**Background**
Substations, railways and ships run their switchgear and controls from a 110 V battery. The battery is kept charged, and the load fed, from the mains. Operators need a hot-swap rectifier module: a plug-in converter from AC to DC, four side by side in a 19-inch 1U shelf, that one person can change while the others carry the load.

**Goals**
- Any three modules carry 5 kW at 110 to 125 V DC from 230 V mains, plus or minus 10%.
- A failed module must not pull the bus down.
- Cooling air runs from front to back and leaves at most 25 K warmer.
- No cable or screw is touched in a swap. Release needs a small screwdriver, pressed with under 20 N.
- Pulling a module from its socket can take 150 N in all.
- A 12 mm finger must not reach a moving blade.
- Mass at most 2.2 kg.

**Constraints**
- Heights are from the module's underside, depths from the shelf's front edge.
- Face at most 110 mm wide; at most 12 mm ahead of the shelf when latched.
- Shelf roof at 42 mm. The case must make electrical contact with it.
- Rails on both sides: tops at 2.8 mm, inner faces 99 mm apart. Each has a notch from 15.8 to 22 mm deep for locking.
- Socket: 31 ways at 2.54 mm, for a 1.6 mm card edge 81 mm wide, mid-thickness at 6.3 mm, end at 317 mm. A key, for a 4 mm slot, stands 7.62 mm left of centre. Earth must connect first, and no contact may part under power.
- Insulation: 3.5 kV DC from mains to battery side, 2 kV DC from mains to case.
- Indoor use in ventilated cabinets.
- 30,000 a year. The maker builds power supplies; a casting gets one milling set-up, and drilling is done in jigs.

---

**What three modules must do**

Three modules sharing 5 kW give 1,667 W each, or 15.2 A at 110 V. I rate each at 2,000 W, which leaves a fifth for uneven sharing. At an expected 94% efficiency the loss is 2,000/0.94 − 2,000 = 128 W. With a 25 K rise, that needs 128/(1.2 × 1,005 × 25) = 4.2 l/s of air. I aim for 20 K, which needs 5.3 l/s.

The withdrawal force of 150 N is 75 N a side if two hands pull evenly. They won't, so each side is designed for 100 N.

**Conversion under 33 mm of headroom**

Mains at 253 V peaks at 358 V, so a boost stage to a 400 V link works over the whole range. One stage would carry 2,000/0.94/207 = 10.3 A. Two interleaved stages carry 5.1 A each, 7.3 A at the crest, in chokes rated 8 A and wound on cores low enough to stand upright. Whether ripple saturates them is still to be worked out.

A half bridge then puts 200 V on a 16:10 transformer, which gives 125 V. The diodes take 30 W/16 A = 1.9 V of that, so the resonant stage's gain must be shown to cover 110 to 125 V. The transformer stands 32.3 mm high, under the 33 mm from board to cover film. Diodes in series with the output part a failed module from the bus.

**A 40 mm fan in a 38.6 mm case**

The floor is 1.8 mm thick and the cover's underside lies at 40.4 mm, so 38.6 mm remain inside. Even a case that filled the whole 42 mm would leave only 39.4 mm between these sheets. A smaller fan would fit but sweeps less area. I keep the standard 40 x 40 x 28 mm fan and cut windows in floor and cover, so that its frame lies between 0.75 and 40.75 mm.

It sits at the left of the face, and the board runs forward beside it. Air blows along the board and leaves through a rear grille with 85 square vents, about 1,700 mm² open. The air hole ahead of the fan is 36.6 mm across, or 1,050 mm², so the grille is not the narrowest place.

**Keeping the heat out of the hand**

Eleven power semiconductors lose 72 W of the 128. Clipped to the chassis walls, they would need no heat sinks, but the case that a hand takes would carry that heat. Instead they stand against two extruded aluminium heat sinks on the board's edges: the input's is 145 mm long at the left, the output's 81 mm at the right. Both use one section, with nine fins along the air stream.

Filled silicone pads insulate the semiconductors and lap 3.5 mm past the heat sinks' ends for creepage. Spring clips press the devices on. Midway along each heat sink a temperature sensor stands between two of them, stuck to the same pad. The input heat sink is cut across its fins in two places to clear bosses for the cover screws.

**A tray that runs between the rails**

The chassis is a tray, die-cast in A380 aluminium, open upward with 1 degree of draft. Its walls step outward 3.2 mm above the underside, so the rails run under the step. Tapered rear corners lead it in.

A zinc casting would also do, but floor and walls come to about 140 cm³. Zinc's extra 4 g/cm³ adds about 560 g and takes the module from its rated 1.95 kg past the 2.2 kg limit.

With one milling set-up, every milled face is reached from above by a 10 mm cutter: latch faces, catch seats, fan bay, front faces, board bosses and grille seat. Holes in sides and front are drilled in jigs.

**Locking in 5.2 mm at each side**

Thumbscrews are ruled out by the brief. A single handle would carry all 150 N, well off the centreline. So there are two, one at each rail notch. From the milled wall at 49.3 mm to the outside at 54.5 mm there are 5.2 mm for the whole latch.

Each handle is 1.8 mm of die-cast zinc, staked to a 2 mm steel tongue that turns on a pin. Casting gives it the pegs and the undercut that holds the catch's tooth, which stamping alone would not. Shut, the tongue's toe reaches 2.2 mm below the rail's top. Swung 35 degrees forward, the whole tongue is above the rail.

A toe cast with the handle would save a piece. But a 100 N pull acts about 14 mm above the pivot and puts 111 N on the stop, which bends the toe's arm to about 90 MPa. That is about two fifths of the zinc's yield, and a quarter of the steel's. The toe also rubs on the rail's notch in every swap, so I keep it of steel.

A second pin stops the swing both ways. A torsion spring of 0.7 mm wire, wound 40 degrees when shut, throws the handle out with about 40 N mm. So a handle that has not latched shows itself.

A leaf catch snaps a tooth 1.1 mm into the handle's finger hole. A screwdriver through a corner window meets a ramp that presses the leaf clear.

**Earth and the live socket**

The board's rear edge is the plug, with chamfered corners and a 4 mm key slot. Its artwork, not drawn here, must make the earth contact longest and an enable contact shortest, so that the converter stops before the power contacts part.

Five of the ten board screws sit on serrated washers, and their bosses are faced to bare metal. Four stainless springs under the cover put eight fingers through slots. They stand 1.7 mm above the cover when free, and the roof presses them down by 0.9 mm. Bare rubbing contact between cover and roof would depend on tolerances that a 0.8 mm sheet can't hold.

**A front that moulds and snaps**

The bezel frame and face plate are PC-ABS V0. The frame carries the fan and hides the latches in two hollow end posts. The face plate snaps into it and covers the screws. One moulding for both would bury the fan's and the frame's screws behind the face.

A wire guard of two rings and four bent spokes covers the inlet. A moulded grid would need thicker bars in the same opening.

**Pieces for 30,000 a year**

This volume pays for casting dies, moulds and progressive dies. Cover, grille, tongues, catches, clips and earth springs are stamped, so each keeps one thickness, and hard strip is bent to four thicknesses inside. Pins are cold headed, with steps that fall toward the tip. Liners, pads and label are cut on steel-rule dies. Fan, semiconductors, temperature sensors, magnetics, capacitors and screws are bought.

**Order of assembly**

1. Fit catches, handles with tongues, springs and pins to the bare chassis, while an anvil can back the walls. Grease the catches' teeth. Stick in the floor film.
2. Clip the semiconductors to their heat sinks, screw these to the board, stick a temperature sensor to each pad, and solder.
3. Lower the board in and screw it down.
4. Bolt fan and guard to the frame, screw the frame on, and plug in the fan.
5. Add light pipe, face plate and rear grille, then the cover with nine screws.

**Check against the brief**

- *5 kW from three:* not shown by the rating of 3 × 2,000 W alone. Ripple in the link capacitors, rated 3 × 1.8 A, must be worked out, and full-load running is to be tested.
- *Failed module:* the series diodes block the bus; to be tested.
- *Air rise:* to be tested. The fan gives 12.7 l/s unobstructed and needs a third of that through the case.
- *Release:* to be tested. The leaf itself takes under 1 N, and friction adds to it.
- *No cable or screw in a swap:* met. All outside connections are made by the card edge and the earth springs.
- *150 N pull:* to be tested. I estimate 93 MPa in the rear corner of the handle's finger hole at 100 N. That would leave moist nylon a thin margin, so the handle is of zinc, where 93 MPa is about two fifths of the yield of some 230 MPa.
- *12 mm finger:* met. The widest gap is the 11 mm circle inside the inner ring, and it faces the hub.
- *Mass:* not shown. The pieces drawn add up to about 1.55 kg; the rated 1.95 kg, under the 2.2 kg limit, guesses at the rest, which must be weighed.
- *Face and projection:* met, 109 mm wide (limit 110) and 10.5 mm ahead at the guard (limit 12).
- *Roof, rails, notches and socket:* met. Rigid parts reach 41.5 mm of 42, and only the springs stand higher until pressed. The tray is 97.7 mm wide between the rails' 99, its step 0.4 mm above them. The toes lie 16.2 to 19.8 mm deep, inside the notches. The card edge is 81 x 1.6 mm at 6.3 mm, ends at 317 mm and has its slot 7.62 mm left of centre.
- *Roof contact, earth first, no parting under power:* to be tested.
- *Insulation:* to be tested.

Weak spots still open: only about 12 mm of the finger hole stands ahead of the face when a handle is open. A fingertip must pull 75 N there on a 1.8 mm edge; if trials show that it can't, the grip must grow. The handle's spring beats the catch's drag by a modest margin, estimated at 29 against 21 N mm near the end of closing with dry nylon handles. Greased zinc drags no more than that, but once the grease has dried it may, and an unlatched handle could then stay in. The dry drag must be worked out, and the spring made stronger if it loses. One fan cools everything, and a module whose fan stops must be swapped. Until then its heat could burn a hand or start a fire, so the controller, not drawn here, must shut the converter down when the temperature sensor on either heat sink reads too hot or is lost. One sensor is on the mains side and one on the battery side, so one of them must be read through an isolator. The limit is still to be set, in the full-load run, and the shutdown to be tested with the fan stopped.

design.py (build123d, millimetres) builds the pieces and their assembly, and ends with product, the parts list, where each made piece names the folder of its shop programs. Its other words: bodies: what moves as one, the first standing still; joins: how the copies of a body hold; joints: a tree, each at 0 in the pose drawn; after: joints that move first; holds_by: the pair that keeps a setting, or hand, or load; stops: copies that meet at the end of a range; springs: their two ends; cables: drawn only; order: each copy with the way it comes from, and how far; show: about six seconds of the product at work; part_of: the larger machine; limbs: a latch, tab or flap that bends as part of its piece; yearly: how many are made in a year; spec: the ratings, loads, sizes and flows of such a product; tools: tool points with their payload. Part 1 of 2:

FILE: design.py
"""Hot-swap rectifier module, 110-125 V DC, 2000 W: four stand side by side in a 19-inch 1U shelf."""

from math import asin, atan2, degrees, hypot, radians, sqrt, tan

from build123d import *


WIDTH, HEIGHT, LENGTH, BODY_WIDTH = 109, 41.5, 317, 105  # y = 0 is the back of the bezel
MID, DRAFT, SIDES = HEIGHT / 2, 1, (-1, 1)

# Cover
COVER_T, COVER_TOP = 0.8, 41.2
RIM = COVER_TOP - COVER_T
SCREW_X, SCREW_ROWS, PILLAR_X = 49, (37.5, 144, 188, 301), -8
COVER_SCREWS = [(s * SCREW_X, y) for y in SCREW_ROWS for s in SIDES] + [(PILLAR_X, SCREW_ROWS[-1])]
SINK_D, SINK_HOLE = 5.6, 4.5
FAN_WINDOW = [(-45.3, 2.1, 0.5), (-5.7, 2.1, 0.5), (-5.7, 33.2, 2), (-11.5, 33.2, 2), (-13.5, 31.5, 1), (-45.3, 31.5, 0.5)]
KEY_HOLES, KEY_D = [(x, 311) for x in (-43.5, -25.5, 0.5)], 5.5
LABEL, LABEL_Y, LABEL_R, LABEL_T = (49, 91), 82, 2, 0.1

# Earth springs: two fingers each, drawn free, which the shelf's roof presses down; the front ones stand clear of the label
EARTH_AT = [(s * 29.3, y) for y in (53.3, 280) for s in SIDES]
EARTH_T, EARTH_FINGER, EARTH_PITCH, EARTH_SPINE = 0.3, 2.8, 6.8, 3
EARTH_LINE = [(-13.5, -0.15), (-6.6, -0.15), (3.3, 2.4), (8.7, 0.5)]
EARTH_BAR, EARTH_END, EARTH_HOLE = 6.3, 10, 2.06  # under the cover
EARTH_SLOT, EARTH_SLOT_R = (3.2, 18.5), 0.4
PEGS, PEG_D, PEG_H = (-9.5, 7.4), 2, 0.45  # the half-shearing punch is round, not square

# Chassis
FLOOR, WALL_IN, WALL_OUT, DUCT_X, RAIL_H, LEAD_IN = 1.8, 45.5, 49.5, 49.5, 3.2, (1.5, 6)
FRONT, FRONT_WALL, FRONT_WALL_X, FLOOR_END, NUT_ROOM = 3.7, 2.5, 3, 305.3, 34.4
BOSS_D, BOSS_STOCK, BAY_X, BAY_END, LATCH_X, LATCH_END, CUTTER = 6.4, 0.5, 45.8, 31, 49.3, 22, 10
EAR_X, EAR_Z, EAR_STEP, CAST_STOCK, CAST_R = 44.3, (4.3, 29.4), 3.5, 1, 0.5
RIM_SINK, COVER_THREAD, FRAME_THREAD, PIVOT_DEPTH, WALL_HOLE, GRILLE_SEAT = 4.5, 8.5, 5, 3.6, 7, 301.5
RELIEF, RELIEF_Y, RELIEF_R = (4, 68), 104, 1.5  # the right wall stands back from the live cans of the bulk capacitors

BOARD_T, BOARD_Z, BOARD_X, BOARD_FRONT, BOARD_R, BOARD_HOLE = 1.6, 5.5, 44.5, 7.5, 1, 3.2
BOARD_TOP = BOARD_Z + BOARD_T
EARTH_SCREWS, WASHER_T = [(-39, 41), (-40.5, 195.8), (-38.5, 297), (-10, 272), (40.5, 297.5)], 0.4
BOARD_SCREWS = [*EARTH_SCREWS, (40.5, 13), (16, 112), (40.5, 152), (-7, 181), (40.5, 195)]
CARD_X, CARD_Y, CARD_LEAD, KEY_X, KEY_W, PILLAR_ROOM = 40.5, 305, 1.5, -7.62, 4, 4.5
NOTCH = [(PILLAR_X + s * PILLAR_ROOM, y) for s in (1, -1) for y in (CARD_Y, SCREW_ROWS[-1] - PILLAR_ROOM)[::s]]
BOARD_BODY = [(-BOARD_X, CARD_Y), (-BOARD_X, 35), (-4.5, 35), (-4.5, BOARD_FRONT), (BOARD_X, BOARD_FRONT), (BOARD_X, CARD_Y)]


def card_tab(right, left):
    """A tab of the card edge; its chamfered corners lead it into the socket and past the key."""
    return [(right, CARD_Y), (right, LENGTH - CARD_LEAD), (right - CARD_LEAD, LENGTH), (left + CARD_LEAD, LENGTH), (left, LENGTH - CARD_LEAD), (left, CARD_Y)]


BOARD = [*BOARD_BODY, *card_tab(CARD_X, KEY_X + KEY_W / 2), *NOTCH, *card_tab(KEY_X - KEY_W / 2, -CARD_X)]

# Heat sinks, one section: they stand on the board, their fins along the air stream. By side: left the input's, right the output's
COOLER_X, COOLER_BASE, COOLER_H, COOLER_THREAD, FINS, FIN_X, FIN_T = 33, 5, 29.5, 6.5, 9, 48.5, (1.3, 0.9)
COOLERS, COOLER_FEET = {-1: (47, 192), 1: (209.5, 290.5)}, {-1: (55.5, 122, 168.5), 1: (218, 263)}
COOLER_SCREWS = [(s * (COOLER_X + COOLER_BASE / 2), y) for s in SIDES for y in COOLER_FEET[s]]
CROSS_CUTS, CROSS_CUT_X = SCREW_ROWS[1:3], 44.5  # room for the bosses of the cover screws
SEATS, BRIDGE_SEAT = [(-1, 65), (-1, 103), (-1, 141), (-1, 176), (1, 227.5), (1, 272.5)], 3  # side, y

# Clips, pads, liners and rear grille
CLIP_T, CLIP_W, CLIP_SLIT, CLIP_X, CLIP_Z, CLIP_HOLE = 0.8, 30, 8, COOLER_X + 2.3, BOARD_TOP + COOLER_H, 2.7
CLIP_LINE = [(-2.5, 0.4), (10.4, 0.4), (8.05, -15.1), (10, -19)]
CLIP_FOOT, CLIP_PRELOAD = 5.5, 4.5  # about 35 N a finger
PAD_T, PAD_H, PAD_LAP, SOFT_R = 0.5, 29, 3.5, 1
LINER_T, LINER_W, TOP_LINER, LINER_GAP, LINER_HOLE = 0.25, 89, (35, 266), (14, 30), 7.4
GRILLE_T, GRILLE_R, GRILLE_FRONT, GRILLE_Y, GRILLE_FOOT, GRILLE_W, GRILLE_FLANGE = 0.8, 1, 297, 306.2, 9.7, 97.4, 104.6
VENT, VENT_R, VENT_PITCH, VENT_COUNT, VENT_Z = 4.5, 0.5, 5.4, (17, 5), 23.9

# Parts on the board
DEVICE_X, DEVICE_T, DEVICE_Z, LEAD_X, PAIR, BRIDGE_T = COOLER_X - PAD_T, 5, 5.4, -4.8, 9.5, 4.6
CLIPS = [(s * (CLIP_X + (DEVICE_T - BRIDGE_T) * (k == BRIDGE_SEAT)), y) for k, (s, y) in enumerate(SEATS)]
CLIP_SCREWS = [(x, y + k * PAIR) for x, y in CLIPS for k in SIDES]
CHOKE_PINS = [(-7.5, 6.5), (-7.5, -6.5), (7.5, -6.5), (7.5, 6.5)]
PINS = {  # hole, and the pins in the order of their numbers
    "TO-247-3": (1.6, [(LEAD_X, 5.45), (LEAD_X, 0), (LEAD_X, -5.45)]),
    "TO-247-2": (1.6, [(LEAD_X, 5.45), (LEAD_X, -5.45)]),
    "GBJ": (1.6, [(LEAD_X, y) for y in (12.5, 2.5, -5, -12.5)]),
    "boost choke": (1.6, [(6.5, 0), (-6.5, 0)]),
    "mains choke": (1.6, CHOKE_PINS),
    "output choke": (2, CHOKE_PINS),
    "resonant inductor": (2, [(4, -7), (4, 7)]),
    "transformer": (2.4, [(9, -17), (-9, -17), (-10, 17), (0, 17), (10, 17)]),
    "snap-in": (2, [(0, 5), (0, -5)]),
    "PH-4": (0.8, [(x, 0) for x in (-3, -1, 1, 3)]),
    "thermistor": (0.8, [(LEAD_X, 0), (LEAD_X - 2.5, 0)]),
}


def on_seat(seat, along):
    side, y = SEATS[seat]
    return side * DEVICE_X, y + along, 0 if side > 0 else 180


PARTS = {  # reference: package, x, y, angle
    "D2": ("TO-247-2", *on_seat(0, -PAIR)), "Q1": ("TO-247-3", *on_seat(0, PAIR)),
    "D3": ("TO-247-2", *on_seat(1, -PAIR)), "Q2": ("TO-247-3", *on_seat(1, PAIR)),
    "Q3": ("TO-247-3", *on_seat(2, -PAIR)), "Q4": ("TO-247-3", *on_seat(2, PAIR)),
    "D1": ("GBJ", *on_seat(BRIDGE_SEAT, 0)),
    "D4": ("TO-247-2", *on_seat(4, -PAIR)), "D5": ("TO-247-2", *on_seat(4, PAIR)),
    "D6": ("TO-247-2", *on_seat(5, -PAIR)), "D7": ("TO-247-2", *on_seat(5, PAIR)),
    "L1": ("mains choke", -27, 247.2, 0), "L2": ("mains choke", -27, 220.2, 0),
    "L3": ("boost choke", -13.5, 60, 0), "L4": ("boost choke", -13.5, 101, 0),
    "L5": ("resonant inductor", 24, 153.7, 180), "T1": ("transformer", 17, 186, 0), "L6": ("output choke", 7, 250, 0),
    "C1": ("snap-in", 29.5, 96.5, 0), "C2": ("snap-in", 30.5, 127.2, 0), "C3": ("snap-in", 0, 132, 90), "J2": ("PH-4", 1.5, 22.5, 0),
    "RT1": ("thermistor", *on_seat(1, 2 * PAIR)), "RT2": ("thermistor", *on_seat(4, 22.5)),  # midway between two clips
}

# Fan: standard 40 mm frame, holes on a 32 square
FAN_X, FAN_Y, FAN, FAN_DEPTH, FAN_HOLES, FAN_BORE, FAN_HUB = -25.5, 2.5, 40, 28, 32, 37.6, 20
FAN_SEAT = [(FAN_X + i * FAN_HOLES / 2, MID + k * FAN_HOLES / 2) for i in SIDES for k in SIDES]
FAN_SCREWS = FAN_SEAT[::3]  # on the diagonal that is clear of the left catch and of live copper

# Bezel
FACE_Y, SEAM_Y, WALL, POST_X, SEAM, SEAM_EDGE = -5.5, -1.8, 1.5, 50, 0.15, 0.25
PLATE_Y, PLATE_X, PLATE_H, CATCH_ROOM, DUCT_D = 0.9, 49, 39.1, 45.2, 36.6  # the frame's back plate
TIE_Z, LOW_TIE, PROPS, PROP, PROP_Y = 26.2, (6.2, 2.5), (4.5, 26), (1.2, 10), 4.05  # ties to the posts, props on the chassis
SLOT_X, SLOT_Z = (51.15, 53.45), (3.8, 36.9)
INLET_D, WINDOW, WINDOW_AT = 38.4, (3, 3.8), (47.3, 34.4)
LAMP_Z, LAMP_Y, LAMP, PIPE_EAR = (9.5, 13, 16.5), (10, 13.5, 17), (2.5, 2.3), 3
FRAME_SCREW, SNAP_X, SNAP_W, SNAP_Z, SNAP_T, BARB, BARB_Y = (47.55, 27.2), 47.6, 3, 18.15, 1, 0.5, PLATE_Y + 0.1

# Fan guard
WIRE, INNER_RING, OUTER_RING = 1, (6, -9.95), (13.7, -6)  # radius, y
APEX, KNEE, KNEE_Y, DOME, EYE_R = 4.6, 13.9, -6.2, 0.38, 2.2
GUARD_Y = -PLATE_Y - WIRE / 2

# Latch
PIVOT, STOP, SWING, OVERTRAVEL = Vector(0, 5, 7.5), (12, 7.5), 35, 2  # the stop pin ends the swing both ways
PIN_D, PIN_STUB, PIN_STUB_D, KNURL_D, PIN_NECK, ARBOR_D, PIN_HEAD, PIN_HEAD_D = 4, 3.2, 3, 3.08, 2.2, 5.4, 0.9, 7.5
PIN_LEAD = (0.35, 0.6)  # across and along: a cone on the shoulder leads a tongue that leans outward in under it
HANDLE_X, HANDLE_T, TONGUE_T, TONGUE_HOLE = 51.4, 1.8, 2, 4.15
HANDLE = [(-15, 3.8, 1.5), (-1.4, 4, 1), (8.5, 13.9, 1), (8.5, 21, 5), (7, 29.7, 1), (1, 30.6, 20), (-4.3, 30.2, 10), (-10.8, 28.5, 1), (-15, 24.5, 2)]
FINGER_HOLE = [(-11.5, 11.5, 5), (-4.8, 11.5, 3), (3.1, 23.5, 2), (3.1, 28, 1.5), (-11.5, 26.3, 5)]
STRIKE, STRIKE_Z = [(2.75, 0), (3.6, 0), (3.6, 1.4), (3.1, 1.4)], (24, 27)  # undercut, so that a pull draws the tooth in
TONGUE = [(-4.2, -4.2, 4), (11.2, -4.2, 0.5), (11.2, -6.9, 1), (14.8, -6.9, 1), (14.8, -3.4, 1), (6, 1.3, 2), (11.3, 11.4, 2), (8.6, 16.2, 3), (2.6, 18.9, 3), (-4.2, 8.6, 3)]
KEYS, KEY_PEG, KEY_SINK, KEY_BLANK = [(-0.2, 8.6), (4, 14.5)], 2.5, 0.5, (2.3, 2.5)  # the pegs as cast: diameter, length
COIL_WIRE, COIL_R, COIL_PITCH, COIL_X, LEGS, LEG_ANGLE = 0.7, 3.45, 0.71, 52.5, (15, 12), 45
STOP_ANGLE = degrees(atan2(STOP[1], STOP[0]) + asin((COIL_R + COIL_WIRE / 2 + ARBOR_D / 2) / hypot(*STOP)))
COIL_WRAP, COIL_FREE = 540 + STOP_ANGLE - LEG_ANGLE, -40  # wound so far when shut, it overcomes the drag of the catch's tooth
CATCH_T, CATCH_W, CATCH_Z, CATCH_END, CATCH_SCREW, CATCH_ROOT, CATCH_ANGLE = 0.5, 7, 33.2, 33.5, 2.5, 5.5, 4.6
CATCH_X, CATCH_BACK = HANDLE_X - CATCH_T - 0.05, 48.5  # its seat, and the wall that it is pressed to
CATCH_LEDGE = CATCH_Z - CATCH_W / 2 - 0.1  # keeps it from turning
CATCH_HOLE, WAIST, WAIST_W, WAIST_R, TOOTH_W, TOOTH_GAP, TOOTH_SLOT = 2.2, (5.5, 22), 1.6, 1, 2.4, 0.6, (24.9, 29.8)
CATCH_LINE = [(0, CATCH_T / 2), (31.3, CATCH_T / 2), (37, -5.65)]  # the ramp lies behind the whole window
TOOTH_LINE = [(29.9, CATCH_T / 2), (29.3, CATCH_T / 2), (25.75, 1.45)]
LATCH_HOLES = [(LATCH_X, PIVOT.Y, PIVOT.Z, PIN_STUB_D, PIVOT_DEPTH), (LATCH_X, PIVOT.Y + STOP[0], PIVOT.Z + STOP[1], PIN_STUB_D, WALL_HOLE),
               (CATCH_X, CATCH_END - CATCH_SCREW, CATCH_Z, 2, WALL_HOLE)]  # place, diameter, depth
SPRING_BEND = 4  # inside radius of hard strip, in thicknesses

UP, DOWN = (Align.CENTER, Align.CENTER, Align.MIN), (Align.CENTER, Align.CENTER, Align.MAX)
NEW = Mode.PRIVATE


def outline(corners):
    """A face through (x, y, corner radius)."""
    with BuildSketch(mode=NEW) as sketch:
        Polygon(*[c[:2] for c in corners], align=None)
        for x, y, r in corners:
            if r:
                fillet(sketch.vertices().sort_by_distance((x, y, 0))[0], r)
    face = sketch.face()
    return face if face.normal_at().Z > 0 else -face


def span(x0, x1, y0, y1):
    """A rectangle in the current sketch, by its edges."""
    with Locations(((x0 + x1) / 2, (y0 + y1) / 2)):
        Rectangle(abs(x1 - x0), abs(y1 - y0))


def across(y):
    """An upright plane at y, with x to the right and its normal toward the front."""
    return Plane.XZ.offset(-y)


def strip(line, t, r, width):
    """Bent strip: its middle line in XZ, its width about y = 0."""
    with BuildPart(mode=NEW) as part:
        with BuildSketch(Plane.XZ):
            with BuildLine():
                FilletPolyline(line, radius=r + t / 2)
            trace(line_width=t)
        extrude(amount=width / 2, both=True)
    return part.part


def chassis_room():
    """The inside of the casting, with its openings in front, floor and back. Above the board it widens for the fins."""
    with BuildPart(mode=NEW) as room:
        with BuildSketch(Plane.XY.offset(RIM)):
            span(-WALL_IN, WALL_IN, FRONT + FRONT_WALL, LENGTH + 5)
            span(-WALL_IN, FRONT_WALL_X, -5, 10)
            with Locations((WALL_IN, RELIEF_Y)):
                RectangleRounded(*RELIEF, RELIEF_R)
        extrude(amount=FLOOR - RIM, taper=DRAFT)
        fillet(room.edges().group_by(Axis.Z)[0], CAST_R)
        with BuildSketch(Plane.XY.offset(RIM)):
            span(-WALL_IN, FAN_X + FAN / 2 + 1, -5, FAN_Y + FAN_DEPTH + 1.2)
            span(-WALL_IN, FAN_X - FAN_HOLES / 2 + 4, 0, NUT_ROOM)
            span(FAN_X + FAN_HOLES / 2 - 4, FAN_X + FAN / 2 + 1, 0, NUT_ROOM)
            span(-WALL_IN, WALL_IN, FLOOR_END - 0.7, LENGTH + 5)
        extrude(amount=-RIM - 1, taper=DRAFT)
        with BuildSketch(Plane.XY.offset(RIM)) as duct:
            span(-DUCT_X, DUCT_X, SCREW_ROWS[0], LENGTH + 5)
            with Locations(COVER_SCREWS[:-1]):
                Circle(BOSS_D / 2, mode=Mode.SUBTRACT)
            fillet(duct.vertices().filter_by(lambda v: abs(v.X) > SCREW_X), 3 * CAST_R)
        upper = extrude(amount=BOARD_Z - RIM, taper=DRAFT, mode=NEW)
        add(upper.fillet(CAST_R, upper.edges().group_by(Axis.Z)[0]))
    return room.part


def chassis_casting():
    """A tray; under the step of its walls run the shelf's rails, into which its tapered rear corners lead."""
    half, (lead_x, lead_y) = BODY_WIDTH / 2, LEAD_IN
    with BuildPart(mode=NEW) as casting:
        with BuildSketch(Plane.XY.offset(RIM)):
            Polygon(*[(s * x, y) for s in SIDES for x, y in ((WALL_OUT, FRONT), (WALL_OUT, LENGTH - lead_y), (WALL_OUT - lead_x, LENGTH))[::s]], align=None)
        extrude(amount=-RIM, taper=DRAFT)
        with BuildSketch(Plane.XY.offset(RIM)):
            span(-half, half, CATCH_END - CATCH_ROOT, LENGTH)
            span(-LATCH_X - CAST_STOCK, LATCH_X + CAST_STOCK, FRONT, LATCH_END)
        extrude(amount=RAIL_H - RIM, taper=DRAFT)
        with BuildSketch(Plane.XY.offset(RIM)):
            for s in SIDES:
                span(s * EAR_X, s * (LATCH_X + CAST_STOCK), PLATE_Y - CAST_STOCK, FRONT + FRONT_WALL)
        extrude(amount=EAR_Z[0] - RIM, taper=DRAFT)
        add(chassis_room(), mode=Mode.SUBTRACT)
        with BuildSketch(Plane.XY):
            with Locations(COVER_SCREWS[-1]):
                Circle(BOSS_D / 2 + 0.5)
        extrude(amount=RIM - GRILLE_T, taper=DRAFT)
        with BuildSketch(Plane.XY.offset(FLOOR)):
            with Locations(BOARD_SCREWS):
                Circle(BOSS_D / 2 + 0.2)
        extrude(amount=BOARD_Z + BOSS_STOCK - FLOOR, taper=3 * DRAFT)
    return casting.part


def make_chassis():
    r = CUTTER / 2

    def cut(x, end):
        """The cutter's way from the front to y = end."""
        with Locations((x, end / 2 - r)):
            SlotCenterToCenter(end + CUTTER, CUTTER, rotation=90)

    with BuildPart() as chassis:
        add(chassis_casting())
        with BuildSketch():  # latch faces, fan bay and front faces, milled
            for s in SIDES:
                cut(s * (LATCH_X + r), LATCH_END)
            cut(r - BAY_X, BAY_END)
            span(-WIDTH, WIDTH, -5, PLATE_Y)
        extrude(amount=RIM, mode=Mode.SUBTRACT)
        with BuildSketch(Plane.XY.offset(EAR_Z[1])):
            span(-WIDTH, WIDTH, -5, EAR_STEP)
        extrude(amount=RIM, mode=Mode.SUBTRACT)
        with BuildSketch(Plane.XY.offset(CATCH_LEDGE)):  # seats of the catches, and their room to give
            for s in SIDES:
                cut(s * (CATCH_X + r), CATCH_END)
                cut(s * (CATCH_BACK + r), LATCH_END)
        extrude(amount=RIM, mode=Mode.SUBTRACT)
        with BuildSketch(Plane.XY.offset(RIM - GRILLE_T)):
            span(-WIDTH, WIDTH, GRILLE_SEAT - r, GRILLE_SEAT + r)
        extrude(amount=GRILLE_T, mode=Mode.SUBTRACT)
        with Locations([(x, y, RIM) for x, y in COVER_SCREWS]):
            CounterSinkHole(1.25, RIM_SINK / 2, COVER_THREAD, 90)
        with Locations([(x, y, BOARD_Z) for x, y in BOARD_SCREWS]):  # faced to bare metal, and tapped
            Cylinder(BOSS_D / 2 + 0.2, BOSS_STOCK, align=UP, mode=Mode.SUBTRACT)
            Cylinder(1.5, BOARD_Z, align=DOWN, mode=Mode.SUBTRACT)
        with BuildSketch(across(PLATE_Y)):
            with Locations([(s * FRAME_SCREW[0], FRAME_SCREW[1]) for s in SIDES]):
                Circle(1)
        extrude(amount=-FRAME_THREAD, mode=Mode.SUBTRACT)
        for *at, d, depth in LATCH_HOLES:
            with Locations([outward(s, *at) for s in SIDES]):
                Cylinder(d / 2, depth, align=DOWN, mode=Mode.SUBTRACT)
    return chassis.part


def cooler_section(side):
    """A base and its tapered fins: (x, z, corner radius)."""
    (root, tip), base, corners = FIN_T, COOLER_X + COOLER_BASE, [(COOLER_X, 0, 0.4)]
    for k in range(FINS):
        z = root / 2 + k * (COOLER_H - root) / (FINS - 1)
        corners += [(base, z - root / 2, 0.8 * (k > 0)), (FIN_X, z - tip / 2, 0.4), (FIN_X, z + tip / 2, 0.4), (base, z + root / 2, 0.8 * (k < FINS - 1))]
    return [(side * x, z, r) for x, z, r in [*corners, (COOLER_X, COOLER_H, 0.4)]]


def cooler(side):
    start, end = COOLERS[side]
    with BuildPart() as sink:
        with BuildSketch(across(end)):
            add(outline(cooler_section(side)))
        extrude(amount=end - start)
        if side < 0:
            with BuildSketch():
                for y in CROSS_CUTS:
                    span(-WIDTH, -CROSS_CUT_X, y - CUTTER / 2, y + CUTTER / 2)
            extrude(amount=COOLER_H, mode=Mode.SUBTRACT)
        for screws, z, way in ((CLIP_SCREWS, COOLER_H, DOWN), (COOLER_SCREWS, 0, UP)):
            with Locations([(x, y, z) for x, y in screws if x * side > 0]):
                Cylinder(1.25, COOLER_THREAD, align=way, mode=Mode.SUBTRACT)
    return sink.part


def make_input_heat_sink():
    return cooler(-1)


def make_output_heat_sink():
    return cooler(1)


EARTH_PEGS = [(x, y - along) for x, y in EARTH_AT for along in PEGS]
EARTH_SLOTS = [(x + s * EARTH_PITCH / 2, y) for x, y in EARTH_AT for s in SIDES]

COVER = [(-BODY_WIDTH / 2, 0, 0.5), (BODY_WIDTH / 2, 0, 0.5), (BODY_WIDTH / 2, LENGTH, 1), (-BODY_WIDTH / 2, LENGTH, 1)]

def make_cover(staked=True):
    """Half-sheared pegs pass through the earth springs and are staked."""
    with BuildPart() as cover:
        with BuildSketch():
            add(outline(COVER))
            add(outline(FAN_WINDOW), mode=Mode.SUBTRACT)
            with Locations(EARTH_SLOTS):
                RectangleRounded(*EARTH_SLOT, EARTH_SLOT_R, mode=Mode.SUBTRACT)
            with Locations(KEY_HOLES):
                Circle(KEY_D / 2, mode=Mode.SUBTRACT)
        extrude(amount=COVER_T)
        with Locations([(x, y, COVER_T) for x, y in COVER_SCREWS]):
            CounterSinkHole(SINK_HOLE / 2, SINK_D / 2, COVER_T, 90)
        with Locations([(x, y, COVER_T) for x, y in EARTH_PEGS]):
            Cylinder(PEG_D / 2, PEG_H, align=DOWN, mode=Mode.SUBTRACT)
        with Locations(EARTH_PEGS):
            Cylinder(PEG_D / 2, EARTH_T if staked else PEG_H, align=DOWN)
        if staked:
            with Locations([(x, y, -EARTH_T) for x, y in EARTH_PEGS]):
                Cylinder(PEG_D / 2 + 0.25, 0.1, align=DOWN)
    return cover.part


def make_earth_spring():
    root = EARTH_LINE[0][0]
    with BuildPart() as spring:
        with BuildSketch():
            span(root, root + EARTH_BAR, -(EARTH_PITCH + EARTH_FINGER) / 2, (EARTH_PITCH + EARTH_FINGER) / 2)
            span(root, EARTH_END, -EARTH_SPINE / 2, EARTH_SPINE / 2)
            with Locations([(x, 0) for x in PEGS]):
                Circle(EARTH_HOLE / 2, mode=Mode.SUBTRACT)
        extrude(amount=-EARTH_T)
        finger = strip(EARTH_LINE, EARTH_T, SPRING_BEND * EARTH_T, EARTH_FINGER)
        with GridLocations(0, EARTH_PITCH, 1, 2):
            add(finger)
    return spring.part


def make_label():
    with BuildPart() as label:
        with BuildSketch():
            RectangleRounded(*LABEL, LABEL_R)
        extrude(amount=LABEL_T)
    return label.part


def make_top_liner():
    with BuildPart() as liner:
        with BuildSketch():
            span(-LINER_W / 2, LINER_W / 2, *TOP_LINER)
            with Locations(EARTH_AT[:2]):
                RectangleRounded(*LINER_GAP, SOFT_R, mode=Mode.SUBTRACT)
        extrude(amount=LINER_T)
    return liner.part


FLOOR_LINER = [*BOARD_BODY, *NOTCH]


def make_floor_liner():
    with BuildPart() as liner:
        with BuildSketch():
            Polygon(*FLOOR_LINER, align=None)
            with Locations(BOARD_SCREWS):
                Circle(LINER_HOLE / 2, mode=Mode.SUBTRACT)
        extrude(amount=LINER_T)
    return liner.part


def pad_size(side):
    """It laps over the heat sink's ends, so that each live tab has 4 of creepage."""
    return COOLERS[side][1] - COOLERS[side][0] + 2 * PAD_LAP, PAD_H


def pad(side):
    with BuildPart() as sheet:
        with BuildSketch():
            RectangleRounded(*pad_size(side), SOFT_R)
        extrude(amount=PAD_T)
    return sheet.part


def make_input_pad():
    return pad(-1)


def make_output_pad():
    return pad(1)


def make_clip():
    with BuildPart() as clip:
        add(strip(CLIP_LINE, CLIP_T, SPRING_BEND * CLIP_T, CLIP_W))
        with GridLocations(0, 2 * PAIR, 1, 2):
            Hole(CLIP_HOLE / 2)
        with BuildSketch():
            span(CLIP_FOOT, CLIP_W, -CLIP_SLIT / 2, CLIP_SLIT / 2)
        extrude(amount=CLIP_W, both=True, mode=Mode.SUBTRACT)
    return clip.part


GRILLE_LINE = [(GRILLE_FRONT, RIM - GRILLE_T / 2), (GRILLE_Y, RIM - GRILLE_T / 2), (GRILLE_Y, GRILLE_FOOT)]
GRILLE_EAR, GRILLE_HOLE = 7.3, 4.4


def make_grille():
    with BuildPart() as grille:
        add(strip(GRILLE_LINE, GRILLE_T, GRILLE_R, GRILLE_W), rotation=(0, 0, 90))
        with BuildSketch(Plane.XY.offset(RIM)):
            span(-GRILLE_FLANGE / 2, GRILLE_FLANGE / 2, GRILLE_FRONT, GRILLE_FRONT + GRILLE_EAR)
        extrude(amount=-GRILLE_T)
        with Locations([(x, y, RIM) for x, y in COVER_SCREWS[-3:]]):
            Hole(GRILLE_HOLE / 2)
        with BuildSketch(across(GRILLE_Y)):
            with Locations((0, VENT_Z)), GridLocations(VENT_PITCH, VENT_PITCH, *VENT_COUNT):
                RectangleRounded(VENT, VENT, VENT_R)
        extrude(amount=GRILLE_T, both=True, mode=Mode.SUBTRACT)
    return grille.part


def post_room():
    """The hollows behind the frame's end posts, in which tongues and catches move."""
    with BuildPart(mode=NEW) as room:
        with BuildSketch(across(0)):
            for s in SIDES:
                span(s * (POST_X - 0.1), s * SLOT_X[1], LOW_TIE[0], TIE_Z)
                span(s * (POST_X - 0.1), s * SLOT_X[1], EAR_Z[1], HEIGHT - WALL)
                span(s * (SLOT_X[0] - 0.05), s * SLOT_X[1], SLOT_Z[0], HEIGHT - WALL)
        extrude(amount=-FACE_Y - WALL, taper=DRAFT / 2)
    return room.part


def make_frame():
    with BuildPart() as frame:
        with BuildSketch(across(0)):
            for s in SIDES:
                span(s * POST_X, s * WIDTH / 2, 0, HEIGHT)
        extrude(amount=-FACE_Y, taper=DRAFT / 2)
        fillet(frame.edges().group_by(Axis.Y)[0], 0.3)
        add(post_room(), mode=Mode.SUBTRACT)
        with BuildSketch(across(0)):
            for z in (0, HEIGHT - WALL):
                span(-POST_X - 0.5, POST_X + 0.5, z, z + WALL)
        extrude(amount=-SEAM_Y, taper=DRAFT / 2)
        with BuildSketch(across(PLATE_Y)):
            span(-PLATE_X, PLATE_X, MID - PLATE_H / 2, MID + PLATE_H / 2)
            span(0.05 - SLOT_X[0], SLOT_X[0] - 0.05, TIE_Z, EAR_Z[1])
        extrude(amount=2 * PLATE_Y)
        with BuildSketch(across(0)):
            for s in SIDES:
                span(s * CATCH_ROOM, s * (POST_X + 0.5), EAR_Z[0], LOW_TIE[0])
        extrude(amount=LOW_TIE[1])
        with BuildSketch(across(PLATE_Y)):
            with Locations([(x, WALL + PROP[1] / 2) for x in PROPS]):
                Rectangle(*PROP)
        extrude(amount=PLATE_Y - PROP_Y, taper=DRAFT)
        with BuildSketch(across(PLATE_Y)):  # fan seat
            with Locations((FAN_X, MID)):
                Circle(FAN / 2 - 0.5)
            with Locations(FAN_SEAT):
                Circle(3.4)
        extrude(amount=PLATE_Y - FAN_Y)
        with BuildSketch(across(FAN_Y)):
            with Locations((FAN_X, MID)):
                Circle(DUCT_D / 2)
            with Locations(FAN_SEAT):
                Circle(1.7)
        extrude(amount=FAN_Y + PLATE_Y, mode=Mode.SUBTRACT)
        with BuildSketch(across(PLATE_Y)):
            with Locations((-FRAME_SCREW[0], FRAME_SCREW[1])):
                Circle(1.1)
            with Locations(FRAME_SCREW):  # a slot takes up the moulding's length
                SlotOverall(3, 2.2)
            span(-LAMP[0] / 2 - 0.2, LAMP[0] / 2 + 0.2, LAMP_Z[0] - LAMP[1] / 2 - 0.2, LAMP_Z[-1] + LAMP[1] / 2 + 0.2)
            for s in SIDES:
                span(s * CATCH_ROOM, s * POST_X, EAR_Z[1], MID + SNAP_Z + 0.1)
                span(s * (BAY_X - 0.1), s * POST_X, MID - SNAP_Z - 0.1, EAR_Z[0])
        extrude(amount=2 * PLATE_Y, mode=Mode.SUBTRACT)
        with BuildSketch(across(FACE_Y)):
            for s in SIDES:
                span(s * SLOT_X[0], s * SLOT_X[1], *SLOT_Z)
        extrude(amount=-WALL, mode=Mode.SUBTRACT)
    return frame.part


def inlet():
    with BuildPart(mode=NEW) as bore:
        with BuildSketch(across(FACE_Y)):
            with Locations((FAN_X, MID)):
                Circle(INLET_D / 2)
        extrude(amount=FACE_Y - SEAM_Y, taper=2 * DRAFT)
    return bore.part


def make_face_plate():
    back, half = FACE_Y + WALL, POST_X - SEAM
    with BuildPart() as plate:
        with BuildSketch(across(SEAM_Y)):
            span(-half, half, 0, HEIGHT)
        extrude(amount=SEAM_Y - FACE_Y, taper=DRAFT)
        fillet(plate.edges().group_by(Axis.Y)[0], 0.4)
        chamfer(plate.edges().filter_by(Axis.X).group_by(Axis.Y)[-1], SEAM_EDGE)
        with BuildSketch(across(SEAM_Y)):
            span(-WIDTH, WIDTH, WALL, HEIGHT - WALL)
        extrude(amount=SEAM_Y - back, mode=Mode.SUBTRACT)
        with BuildSketch(across(back)):  # inlet collar, open where the guard's eyes pass
            with Locations((FAN_X, MID)):
                Circle(INLET_D / 2 + 1.2)
                for angle in (45, -45):
                    Rectangle(2 * FAN, 14, rotation=angle, mode=Mode.SUBTRACT)
        extrude(amount=back - SEAM_Y + SEAM_EDGE)
        add(inlet(), mode=Mode.SUBTRACT)
        with BuildSketch(across(back)):
            with Locations([(s * WINDOW_AT[0], WINDOW_AT[1]) for s in SIDES]):
                RectangleRounded(*WINDOW, 0.3)
            with Locations([(0, z) for z in LAMP_Z]):
                RectangleRounded(LAMP[0] + 0.3, LAMP[1] + 0.2, 0.3)
        extrude(amount=WALL, mode=Mode.SUBTRACT)
        hook = [(back, -SNAP_T), (PLATE_Y + 1.8, -SNAP_T + 0.1), (PLATE_Y + 1.8, -0.3), (PLATE_Y + 0.5, BARB), (BARB_Y, BARB), (BARB_Y, 0), (back, 0)]
        for k in SIDES:  # snap hooks
            with BuildSketch(*[Plane.YZ.offset(s * SNAP_X) for s in SIDES]):
                Polygon(*[(y, MID + k * (SNAP_Z + z)) for y, z in hook[::k]], align=None)
            extrude(amount=SNAP_W / 2, both=True)
    return plate.part


def make_light_pipe():
    """Three fingers, each with a mirror at 45 degrees over its LED. The web lies between face plate and frame."""
    h, foot = LAMP[1] / 2, LAMP_Z[0] - LAMP[1] / 2
    with BuildPart() as pipe:
        with BuildSketch(Plane.YZ):
            for y, z in zip(LAMP_Y, LAMP_Z):
                span(FACE_Y + 0.3, y - h, z - h, z + h)
                Polygon((y - h, foot), (y + h, foot), (y + h, z - h + 0.3), (y - h + 0.3, z + h), (y - h, z + h), align=None)
            span(FACE_Y + WALL + 0.05, -PLATE_Y - 0.05, LAMP_Z[0] - PIPE_EAR, LAMP_Z[-1] + PIPE_EAR)
        extrude(amount=LAMP[0] / 2, both=True)
    return pipe.part


def guard_corners():
    """One wire makes four V spokes and four eyes: (point, bend radius), about the fan's axis."""
    reach, corners = FAN_HOLES / 2 + EYE_R / sqrt(2), []
    side = EYE_R / sqrt(2)
    spoke = [((-reach + side, GUARD_Y, reach + side), 2), ((APEX - KNEE, GUARD_Y, KNEE), 1.5), ((APEX - KNEE, KNEE_Y, KNEE), 1.5)]
    spoke += [((0, KNEE_Y - DOME * (KNEE - APEX), APEX), 4.5)] + [((-x, y, z), r) for (x, y, z), r in reversed(spoke)]
    for quarter in range(4):
        corners += [(Vector(p).rotate(Axis.Y, 90 * quarter), r) for p, r in spoke]
    (a, _), (b, _) = corners[:2]
    return [(a + (b - a) * 0.51, 0), *corners[1:], corners[0], (a + (b - a) * 0.49, 0)]


def make_guard_spokes():
    corners = guard_corners()
    with BuildPart() as spokes:
        with BuildLine() as path:
            last = corners[0][0]
            for (a, _), (p, r), (b, _) in zip(corners, corners[1:], corners[2:]):
                u, v = (p - a).normalized(), (b - p).normalized()
                cut = r * tan(radians(u.get_angle(v)) / 2)
                Line(last, p - u * cut)
                TangentArc(p - u * cut, last := p + v * cut, tangent=u)
            Line(last, corners[-1][0])
        with BuildSketch(Plane(corners[0][0], z_dir=corners[1][0] - corners[0][0])):
            Circle(WIRE / 2)
        sweep(path=path.wire())
    return spokes.part


def ring(radius):
    with BuildPart() as hoop:
        Torus(radius, WIRE / 2)
    return hoop.part


def make_inner_ring():
    return ring(INNER_RING[0])


def make_outer_ring():
    return ring(OUTER_RING[0])


def peg_section(staked=True):
    """Half of a peg, which hangs from z = 0; as staked it fills the tongue's hole and both countersinks."""
    r, head, (d, length) = KEY_PEG / 2, KEY_PEG / 2 + KEY_SINK, KEY_BLANK
    below = [(r, -KEY_SINK), (r, KEY_SINK - TONGUE_T), (head, -TONGUE_T)] if staked else [(d / 2, d / 2 - head), (d / 2, -length)]
    return [(0, 0), (head, 0), *below, (0, below[-1][1])]


def peg(staked=True):
    with BuildPart(mode=NEW) as part:
        with BuildSketch(Plane.XZ):
            Polygon(*peg_section(staked), align=None)
        revolve(axis=Axis.Z)
    return part.part


def make_right_handle(staked=True):
    with BuildPart() as handle:
        with BuildSketch():
            add(outline(HANDLE))
            add(outline(FINGER_HOLE), mode=Mode.SUBTRACT)
        extrude(amount=HANDLE_T)
        fillet(handle.edges().filter_by(Plane.XY), 0.4)
        with BuildSketch(across(STRIKE_Z[1])):
            Polygon(*STRIKE, align=None)
        extrude(amount=STRIKE_Z[1] - STRIKE_Z[0])
        with Locations(KEYS):
            add(peg(staked))
    return handle.part


def make_left_handle(staked=True):
    return mirror(make_right_handle(staked), Plane.XY)


def make_tongue():
    with BuildPart() as tongue:
        with BuildSketch():
            add(outline(TONGUE))
            Circle(TONGUE_HOLE / 2, mode=Mode.SUBTRACT)
        extrude(amount=TONGUE_T)
        with Locations([(y, z, TONGUE_T) for y, z in KEYS]):
            add(peg(), mode=Mode.SUBTRACT)
    return tongue.part


PIN_LENGTH = WIDTH / 2 - LATCH_X
PIN = [(0, -PIN_STUB), (1.3, -PIN_STUB), (KNURL_D / 2, 0.3 - PIN_STUB), (KNURL_D / 2, 0), (PIN_D / 2, 0), (PIN_D / 2, PIN_NECK),
       (ARBOR_D / 2 - PIN_LEAD[0], PIN_NECK), (ARBOR_D / 2, PIN_NECK + PIN_LEAD[1]),
       (ARBOR_D / 2, PIN_LENGTH - PIN_HEAD), (PIN_HEAD_D / 2, PIN_LENGTH - PIN_HEAD), (PIN_HEAD_D / 2, PIN_LENGTH - 0.3), (PIN_HEAD_D / 2 - 0.3, PIN_LENGTH), (0, PIN_LENGTH)]


def make_latch_pin():
    with BuildPart() as pin:
        with BuildSketch(Plane.XZ):
            Polygon(*PIN, align=None)
        revolve(axis=Axis.Z)
    return pin.part


def spring_path():
    """From the leg on the stop pin, clockwise round the pivot, to the leg under the handle."""
    rise = COIL_PITCH * COIL_WRAP / 360
    start, end = Vector(0, -COIL_R, rise / 2), Vector(0, COIL_R, -rise / 2)
    start, end = start.rotate(Axis.Z, STOP_ANGLE), end.rotate(Axis.Z, LEG_ANGLE)
    return start + Vector(LEGS[0], 0).rotate(Axis.Z, STOP_ANGLE), start, end, end + Vector(LEGS[1], 0).rotate(Axis.Z, LEG_ANGLE)


def make_right_spring():
    tip, start, end, other_tip = spring_path()
    with BuildPart() as spring:
        with BuildSketch(Plane.XY.offset(end.Z - COIL_WIRE / 2 - 0.02)):
            Circle(COIL_R + COIL_WIRE / 2 + 0.02)
            Circle(COIL_R - COIL_WIRE / 2 - 0.02, mode=Mode.SUBTRACT)
        extrude(amount=start.Z - end.Z + COIL_WIRE + 0.04)
        for a, b in ((start, tip), (end, other_tip)):
            with BuildSketch(Plane(a, z_dir=b - a)):
                Circle(COIL_WIRE / 2)
            extrude(amount=(b - a).length)
    return spring.part


def make_left_spring():
    """Wound the other way, so that here too the handle's leg lies against the tongue and can't slip off."""
    return mirror(make_right_spring(), Plane.XY)


def make_catch():
    """A leaf along the handle, with a lanced tooth in its finger hole; a screwdriver on the ramp presses it to the wall."""
    r = SPRING_BEND * CATCH_T
    with BuildPart() as catch:
        add(strip(CATCH_LINE, CATCH_T, r, CATCH_W))
        with BuildSketch():
            span(*TOOTH_SLOT, -TOOTH_W / 2 - TOOTH_GAP, TOOTH_W / 2 + TOOTH_GAP)
            with Locations((CATCH_SCREW, 0)):
                Circle(CATCH_HOLE / 2)
            with Locations([(sum(WAIST) / 2, s * (WAIST_W + CATCH_W) / 2) for s in SIDES]):
                RectangleRounded(WAIST[1] - WAIST[0], CATCH_W, WAIST_R)
        extrude(amount=4, mode=Mode.SUBTRACT)
        add(strip(TOOTH_LINE, CATCH_T, r, TOOTH_W))
    return catch.part


def place(ref):
    _, x, y, angle = PARTS[ref]
    return Location((x, y, BOARD_TOP), angle)


def make_board():
    with BuildPart() as board:
        with BuildSketch():
            add(outline([(x, y, BOARD_R) for x, y in BOARD]))
            with Locations(BOARD_SCREWS):
                Circle(BOARD_HOLE / 2, mode=Mode.SUBTRACT)
            with Locations(COOLER_SCREWS):
                Circle(CLIP_HOLE / 2, mode=Mode.SUBTRACT)
            for package, x, y, angle in PARTS.values():
                with Locations(Location((x, y), angle)), Locations(PINS[package][1]):
                    Circle(PINS[package][0] / 2, mode=Mode.SUBTRACT)
        extrude(amount=BOARD_T)
    return board.part


# Bought parts. Those on the board stand on z = 0, their leads cropped 1.5 under it

def leads(package, height=0.5):
    hole, pins = PINS[package]
    with Locations([(x, y, -BOARD_T - 1.5) for x, y in pins]):
        Cylinder(hole / 2 - 0.12, BOARD_T + 1.5 + height, align=UP)


def semiconductor(package, width, height, thickness=DEVICE_T):
    """Its back lies on x = 0; the leads are cranked away from the heat sink."""
    with BuildPart() as device:
        with BuildSketch(Plane.YZ):
            span(-width / 2, width / 2, DEVICE_Z, DEVICE_Z + height)
            with Locations((0, DEVICE_Z + height - 6)):
                Circle(1.8, mode=Mode.SUBTRACT)
        extrude(amount=-thickness)
        with BuildSketch(*[across(y) for _, y in PINS[package][1]]):
            Polygon((LEAD_X - 0.3, 1), (LEAD_X + 0.3, 1), (-2.3, 4), (-2.3, DEVICE_Z), (-2.9, DEVICE_Z), (-2.9, 4.2), align=None)
        extrude(amount=0.5, both=True)
        leads(package, 1.2)
    return device.part


def toroid(package, diameter, width, axis):
    """A wound ring core, upright on its base."""
    turn = Location((0, 0, 0), 90 if axis == "x" else 0)
    with BuildPart() as choke:
        with BuildSketch(Plane.XY.offset(diameter / 2 + 1)):
            with Locations(turn), Locations((diameter / 3, 0)):
                RectangleRounded(diameter / 3, width, diameter / 8)
        revolve(axis=Axis((0, 0, diameter / 2 + 1), (1, 0, 0) if axis == "x" else (0, 1, 0)))
        with Locations(turn):
            Box(diameter * 0.75, width, 2, align=UP)
        leads(package)
    return choke.part

def ferrite(package, width, depth, height, bobbin):
    """A PQ core round its bobbin."""
    with BuildPart() as core:
        with Locations((0, 0, 2)):
            Box(width, depth, height - 2, align=UP)
        with Locations((0, 0, height / 2 + 1)):
            Box(width * 0.8, depth, height * 0.6, mode=Mode.SUBTRACT)
            Cylinder(width * 0.38, height * 0.6)
        Box(width * 0.8, bobbin, 2, align=UP)
        leads(package)
    return core.part


def make_bulk_capacitor():
    with BuildPart() as can:
        Cylinder(15, 30, align=UP)
        fillet(can.edges().filter_by(GeomType.CIRCLE), 1)
        leads("snap-in")
    return can.part


def make_temperature_sensor():
    """A bead on two leads, which stands against the pad between two semiconductors."""
    with BuildPart() as sensor:
        with Locations((-1.2, 0, 8)):
            Box(2.2, 2.4, 6, align=UP)
        with BuildSketch(across(0)):
            for (x, _), z in zip(PINS["thermistor"][1], (9.5, 12.5)):
                Polygon((x - 0.3, 1), (x + 0.3, 1), (-1, z - 0.5), (-1, z + 0.5), align=None)
        extrude(amount=0.25, both=True)
        leads("thermistor", 1.2)
    return sensor.part


def make_fan_plug():
    with BuildPart() as plug:
        Box(9.9, 4.5, 8, align=UP)
        leads("PH-4")
    return plug.part


def make_fan():
    """Along z from its outlet face, on which stand the motor and its struts."""
    with BuildPart() as fan:
        with BuildSketch():
            RectangleRounded(FAN, FAN, 3.5)
        extrude(amount=FAN_DEPTH)
        pockets = [(1, 7, -13, -9), (1, 7, 10.5, 14), (7, 13, -15, -6), (7, 13, 6, 16), (16, 25.7, -20, -6), (17.5, 25.7, 12.5, 15.3)]
        for z0, z1, x0, x1 in pockets:
            with BuildSketch(Plane.XY.offset(z0)):
                span(x0, x1, 13, FAN / 2)
                span(-x0, -x1, -13, -FAN / 2)
                Circle(FAN / 2 - 0.2, mode=Mode.SUBTRACT)
                with GridLocations(FAN_HOLES, FAN_HOLES, 2, 2):
                    Circle(2.6, mode=Mode.SUBTRACT)
            extrude(amount=z1 - z0, mode=Mode.SUBTRACT)
        Hole(FAN_BORE / 2)
        with GridLocations(FAN_HOLES, FAN_HOLES, 2, 2):
            Hole(1.75)
        with BuildSketch():
            Circle(FAN_HUB / 2)
            with PolarLocations(FAN / 2 - 6, 4, 45):
                Rectangle(11, 1.2)
        extrude(amount=8)
        with Locations((0, 0, 2)):
            Cylinder(1.55, 6, align=UP, mode=Mode.SUBTRACT)
    return fan.part


def make_fan_rotor():
    with BuildPart() as rotor:
        with Locations((0, 0, 8.5)):
            Cylinder(FAN_HUB / 2, FAN_DEPTH - 9.5, align=UP)
        fillet(rotor.edges().sort_by(Axis.Z)[-1], 2)
        with Locations((0, 0, 2.1)):
            Cylinder(1.5, 7, align=UP)
        with PolarLocations(13, 5), Locations((0, 0, 17.5)):  # flat blades
            Box(14, 19, 1, rotation=(45, 0, 0))
        Cylinder(FAN_BORE / 2 - 0.5, FAN_DEPTH, align=UP, mode=Mode.INTERSECT)
    return rotor.part


def screw(d, length, head, head_h, sunk=False):
    with BuildPart() as part:
        Cylinder(d / 2, length, align=DOWN)
        if sunk:
            Cone(d / 2, head / 2, head_h, align=DOWN)
        else:
            Cylinder(head / 2, head_h, align=UP)
            fillet(part.edges().sort_by(Axis.Z)[-1], head_h * 0.6)
        with BuildSketch(Plane.XY.offset(0 if sunk else head_h)):
            RegularPolygon(d / 3, 6)
        extrude(amount=-head_h * 0.7, mode=Mode.SUBTRACT)
    return part.part


def make_nut():
    with BuildPart() as nut:
        with BuildSketch():
            RegularPolygon(2.75, 6, major_radius=False)
            Circle(1.5, mode=Mode.SUBTRACT)
        extrude(amount=1.5)
    return nut.part


def make_washer():
    with BuildPart() as washer:
        Cylinder(3, WASHER_T, align=UP)  # its teeth pressed flat
        Hole(1.6)
    return washer.part


def front(x, y, z):
    """A place whose z points to the front."""
    return Location((x, y, z), (90, 0, 0))


def outward(side, x, y, z):
    """A place on a side wall whose z points out of the module and whose x points to the front."""
    return Plane((side * x, y, z), (0, -1, 0), (side, 0, 0)).location


def on_pivot(x):
    return Plane.YZ.offset(x).shift_origin((x, PIVOT.Y, PIVOT.Z)).location


if __name__ == "__main__":
    mosfet, diode, bridge = semiconductor("TO-247-3", 16, 21), semiconductor("TO-247-2", 16, 21), semiconductor("GBJ", 30, 20, BRIDGE_T)
    boost_choke, mains_choke = toroid("boost choke", 30, 17, "x"), toroid("mains choke", 27, 17, "y")
    clip, catch, tongue, pin, washer = make_clip(), make_catch(), make_tongue(), make_latch_pin(), make_washer()
    earth_spring, capacitor, nut = make_earth_spring(), make_bulk_capacitor(), make_nut()
    temperature_sensor = make_temperature_sensor()
    cover_screw, board_screw, clip_screw = screw(2.5, 8, SINK_D, 1.55, sunk=True), screw(3, 6, 5.6, 2.4), screw(2.5, 6, 5, 2.1)
    fan_screw, frame_screw, catch_screw = screw(3, 35, 5.7, 1.65), screw(2, 6, 4, 1.6), screw(2, 4, 4, 1.6)
    assembly = Compound(children=[
        make_chassis(),  # Chassis-1
        Location((0, 0, RIM)) * make_cover(),  # Cover-1
        *[Location((x, y, RIM), -90) * earth_spring for x, y in EARTH_AT],  # Earth spring
        Location((0, LABEL_Y, COVER_TOP)) * make_label(),  # Label-1
        *[Location((x, y, COVER_TOP)) * cover_screw for x, y in COVER_SCREWS],  # Cover screw
        Location((0, 0, RIM - LINER_T)) * make_top_liner(),  # Top liner-1
        Location((0, 0, FLOOR)) * make_floor_liner(),  # Floor liner-1
        make_grille(),  # Rear grille-1
        make_frame(),  # Bezel frame-1
        *[front(s * FRAME_SCREW[0], -PLATE_Y, FRAME_SCREW[1]) * frame_screw for s in SIDES],  # Frame screw
        make_face_plate(),  # Face plate-1
        make_light_pipe(),  # Light pipe-1
        Location((FAN_X, 0, MID)) * make_guard_spokes(),  # Guard spokes-1
        front(FAN_X, INNER_RING[1], MID) * make_inner_ring(),  # Guard inner ring-1
        front(FAN_X, OUTER_RING[1], MID) * make_outer_ring(),  # Guard outer ring-1
        front(FAN_X, FAN_Y + FAN_DEPTH, MID) * make_fan(),  # Fan-1
        front(FAN_X, FAN_Y + FAN_DEPTH, MID) * make_fan_rotor(),  # Fan rotor-1
        *[front(x, -PLATE_Y - WIRE, z) * fan_screw for x, z in FAN_SCREWS],  # Fan screw
        *[Location((x, FAN_Y + FAN_DEPTH, z), (-90, 0, 0)) * nut for x, z in FAN_SCREWS],  # Fan nut
        on_pivot(-HANDLE_X) * make_left_handle(),  # Left handle-1
        on_pivot(HANDLE_X) * make_right_handle(),  # Right handle-1
        *[on_pivot(x) * tongue for x in (-HANDLE_X, HANDLE_X - TONGUE_T)],  # Latch tongue
        on_pivot(-COIL_X) * make_left_spring(),  # Left handle spring-1
        on_pivot(COIL_X) * make_right_spring(),  # Right handle spring-1
        *[outward(s, LATCH_X, PIVOT.Y + y, PIVOT.Z + z) * pin for y, z in ((0, 0), STOP) for s in SIDES],  # Latch pin
        *[outward(s, CATCH_X, CATCH_END, CATCH_Z) * catch for s in SIDES],  # Catch
        *[outward(s, CATCH_X + CATCH_T, CATCH_END - CATCH_SCREW, CATCH_Z) * catch_screw for s in SIDES],  # Catch screw
        Location((0, 0, BOARD_Z)) * make_board(),  # Main board-1
        *[Location((x, y, BOARD_TOP)) * washer for x, y in EARTH_SCREWS],  # Earth washer
        *[Location((*at, BOARD_TOP + WASHER_T * (at in EARTH_SCREWS))) * board_screw for at in BOARD_SCREWS],  # Board screw
        Location((0, 0, BOARD_TOP)) * make_input_heat_sink(),  # Input heat sink-1
        Location((0, 0, BOARD_TOP)) * make_output_heat_sink(),  # Output heat sink-1
        *[Location((x, y, BOARD_Z), (180, 0, 0)) * clip_screw for x, y in COOLER_SCREWS],  # Heat sink screw
        outward(-1, DEVICE_X, sum(COOLERS[-1]) / 2, BOARD_TOP + COOLER_H / 2) * make_input_pad(),  # Input pad-1
        outward(1, DEVICE_X, sum(COOLERS[1]) / 2, BOARD_TOP + COOLER_H / 2) * make_output_pad(),  # Output pad-1
        *[Location((x, y, CLIP_Z), 180 if x > 0 else 0) * clip for x, y in CLIPS],  # Device clip
        *[Location((x, y, CLIP_Z + CLIP_T)) * clip_screw for x, y in CLIP_SCREWS],  # Clip screw
        place("D1") * bridge,  # Bridge rectifier-1
        *[place(ref) * mosfet for ref in ("Q1", "Q2", "Q3", "Q4")],  # MOSFET
        *[place(ref) * diode for ref in ("D2", "D3")],  # Boost diode
        *[place(ref) * diode for ref in ("D4", "D5")],  # Output diode
        *[place(ref) * diode for ref in ("D6", "D7")],  # ORing diode
        *[place(ref) * mains_choke for ref in ("L1", "L2")],  # Mains choke
        *[place(ref) * boost_choke for ref in ("L3", "L4")],  # Boost choke
        place("L5") * ferrite("resonant inductor", 26.5, 19, 22.2, 21),  # Resonant inductor-1
        place("T1") * ferrite("transformer", 40.5, 28, 32.3, 39),  # Transformer-1
        place("L6") * toroid("output choke", 27, 17, "y"),  # Output choke-1
        *[place(ref) * capacitor for ref in ("C1", "C2", "C3")],  # Bulk capacitor
        *[place(ref) * temperature_sensor for ref in ("RT1", "RT2")],  # Temperature sensor
        place("J2") * make_fan_plug(),  # Fan plug-1
    ])


def copies(name, count, first=1):
    return [f"{name}-{k}" for k in range(first, first + count)]


def made(folder, material, finish, **more):
    return {"folder": folder, "material": material, "finish": finish, **more}


def bought(name, finish, grams):
    return {"bought": name, "finish": finish, "grams": grams}


def spring_tip(side, end):
    y, z, along = spring_path()[end]
    return [side * (COIL_X + along), PIVOT.Y + y, PIVOT.Z + z]


def put(names, way, travel):
    return {"put": names, "from": way, "travel": travel}


ABOVE, BELOW, AHEAD, BEHIND = [0, 0, 1], [0, 0, -1], [0, -1, 0], [0, 1, 0]
FAN_NAME = "fan 40 x 40 x 28 12 V 10 W 27 CFM 420 Pa"
STAGES = [  # side, name, semiconductors, and the count and first number of its clips and of its screws in the board
    (-1, "Input", ["Bridge rectifier-1", *copies("MOSFET", 4), *copies("Boost diode", 2)], (4, 1), (3, 1)),
    (1, "Output", [*copies("Output diode", 2), *copies("ORing diode", 2)], (2, 5), (2, 4))]
STANDING = [*copies("Mains choke", 2), *copies("Boost choke", 2), "Resonant inductor-1", "Transformer-1", "Output choke-1", *copies("Bulk capacitor", 3), *copies("Temperature sensor", 2), "Fan plug-1"]
SOLDERED = [*STAGES[0][2], *STAGES[1][2], *STANDING]
LATCHES = [(-1, "left", "Left handle-1", 1), (1, "right", "Right handle-1", 2)]  # side, name, handle, number of its other copies

product = {
    "name": "Hot-swap rectifier module, 110-125 V DC, 2000 W",
    "yearly": 30000,
    "pieces": {
        "Chassis": made("chassis", "aluminium A380", "aluminium"),
        "Cover": made("cover", "aluminium 5052-H32", "brushed aluminium", set=True),
        "Earth spring": made("earth_spring", "stainless spring steel 301", "stainless steel", flexible=True),
        "Label": made("label", "PET", "white plastic"),
        "Top liner": made("top_liner", "PC V0", "black plastic"),
        "Floor liner": made("floor_liner", "PC V0", "black plastic"),
        "Rear grille": made("grille", "galvanised steel DX51D", "zinc steel"),
        "Bezel frame": made("frame", "PC-ABS V0", "#232428 plastic"),
        "Face plate": made("face_plate", "PC-ABS V0", "#232428 plastic"),
        "Light pipe": made("light_pipe", "PC", "clear"),
        "Guard spokes": made("guard_spokes", "mild steel S235", "chrome"),
        "Guard inner ring": made("guard_inner_ring", "mild steel S235", "chrome"),
        "Guard outer ring": made("guard_outer_ring", "mild steel S235", "chrome"),
        "Left handle": made("left_handle", "zinc Zamak 5", "zinc steel", set=True),
        "Right handle": made("right_handle", "zinc Zamak 5", "zinc steel", set=True),
        "Latch tongue": made("tongue", "structural steel S355", "zinc steel"),
        "Latch pin": made("latch_pin", "bolt steel 23MnB4", "zinc steel"),
        "Left handle spring": made("left_spring", "spring steel", "zinc steel", flexible=True),
        "Right handle spring": made("right_spring", "spring steel", "zinc steel", flexible=True),
        "Catch": made("catch", "stainless spring steel 301", "stainless steel", flexible=True),
        "Device clip": made("clip", "stainless spring steel 301", "stainless steel", flexible=True),
        "Input heat sink": made("input_heat_sink", "aluminium 6063-T6", "aluminium"),
        "Output heat sink": made("output_heat_sink", "aluminium 6063-T6", "aluminium"),
        # The thermal pads are ceramic-filled, 3 W/mK, on glass cloth, 4 kV
        "Input pad": made("input_pad", "silicone", "grey rubber"),
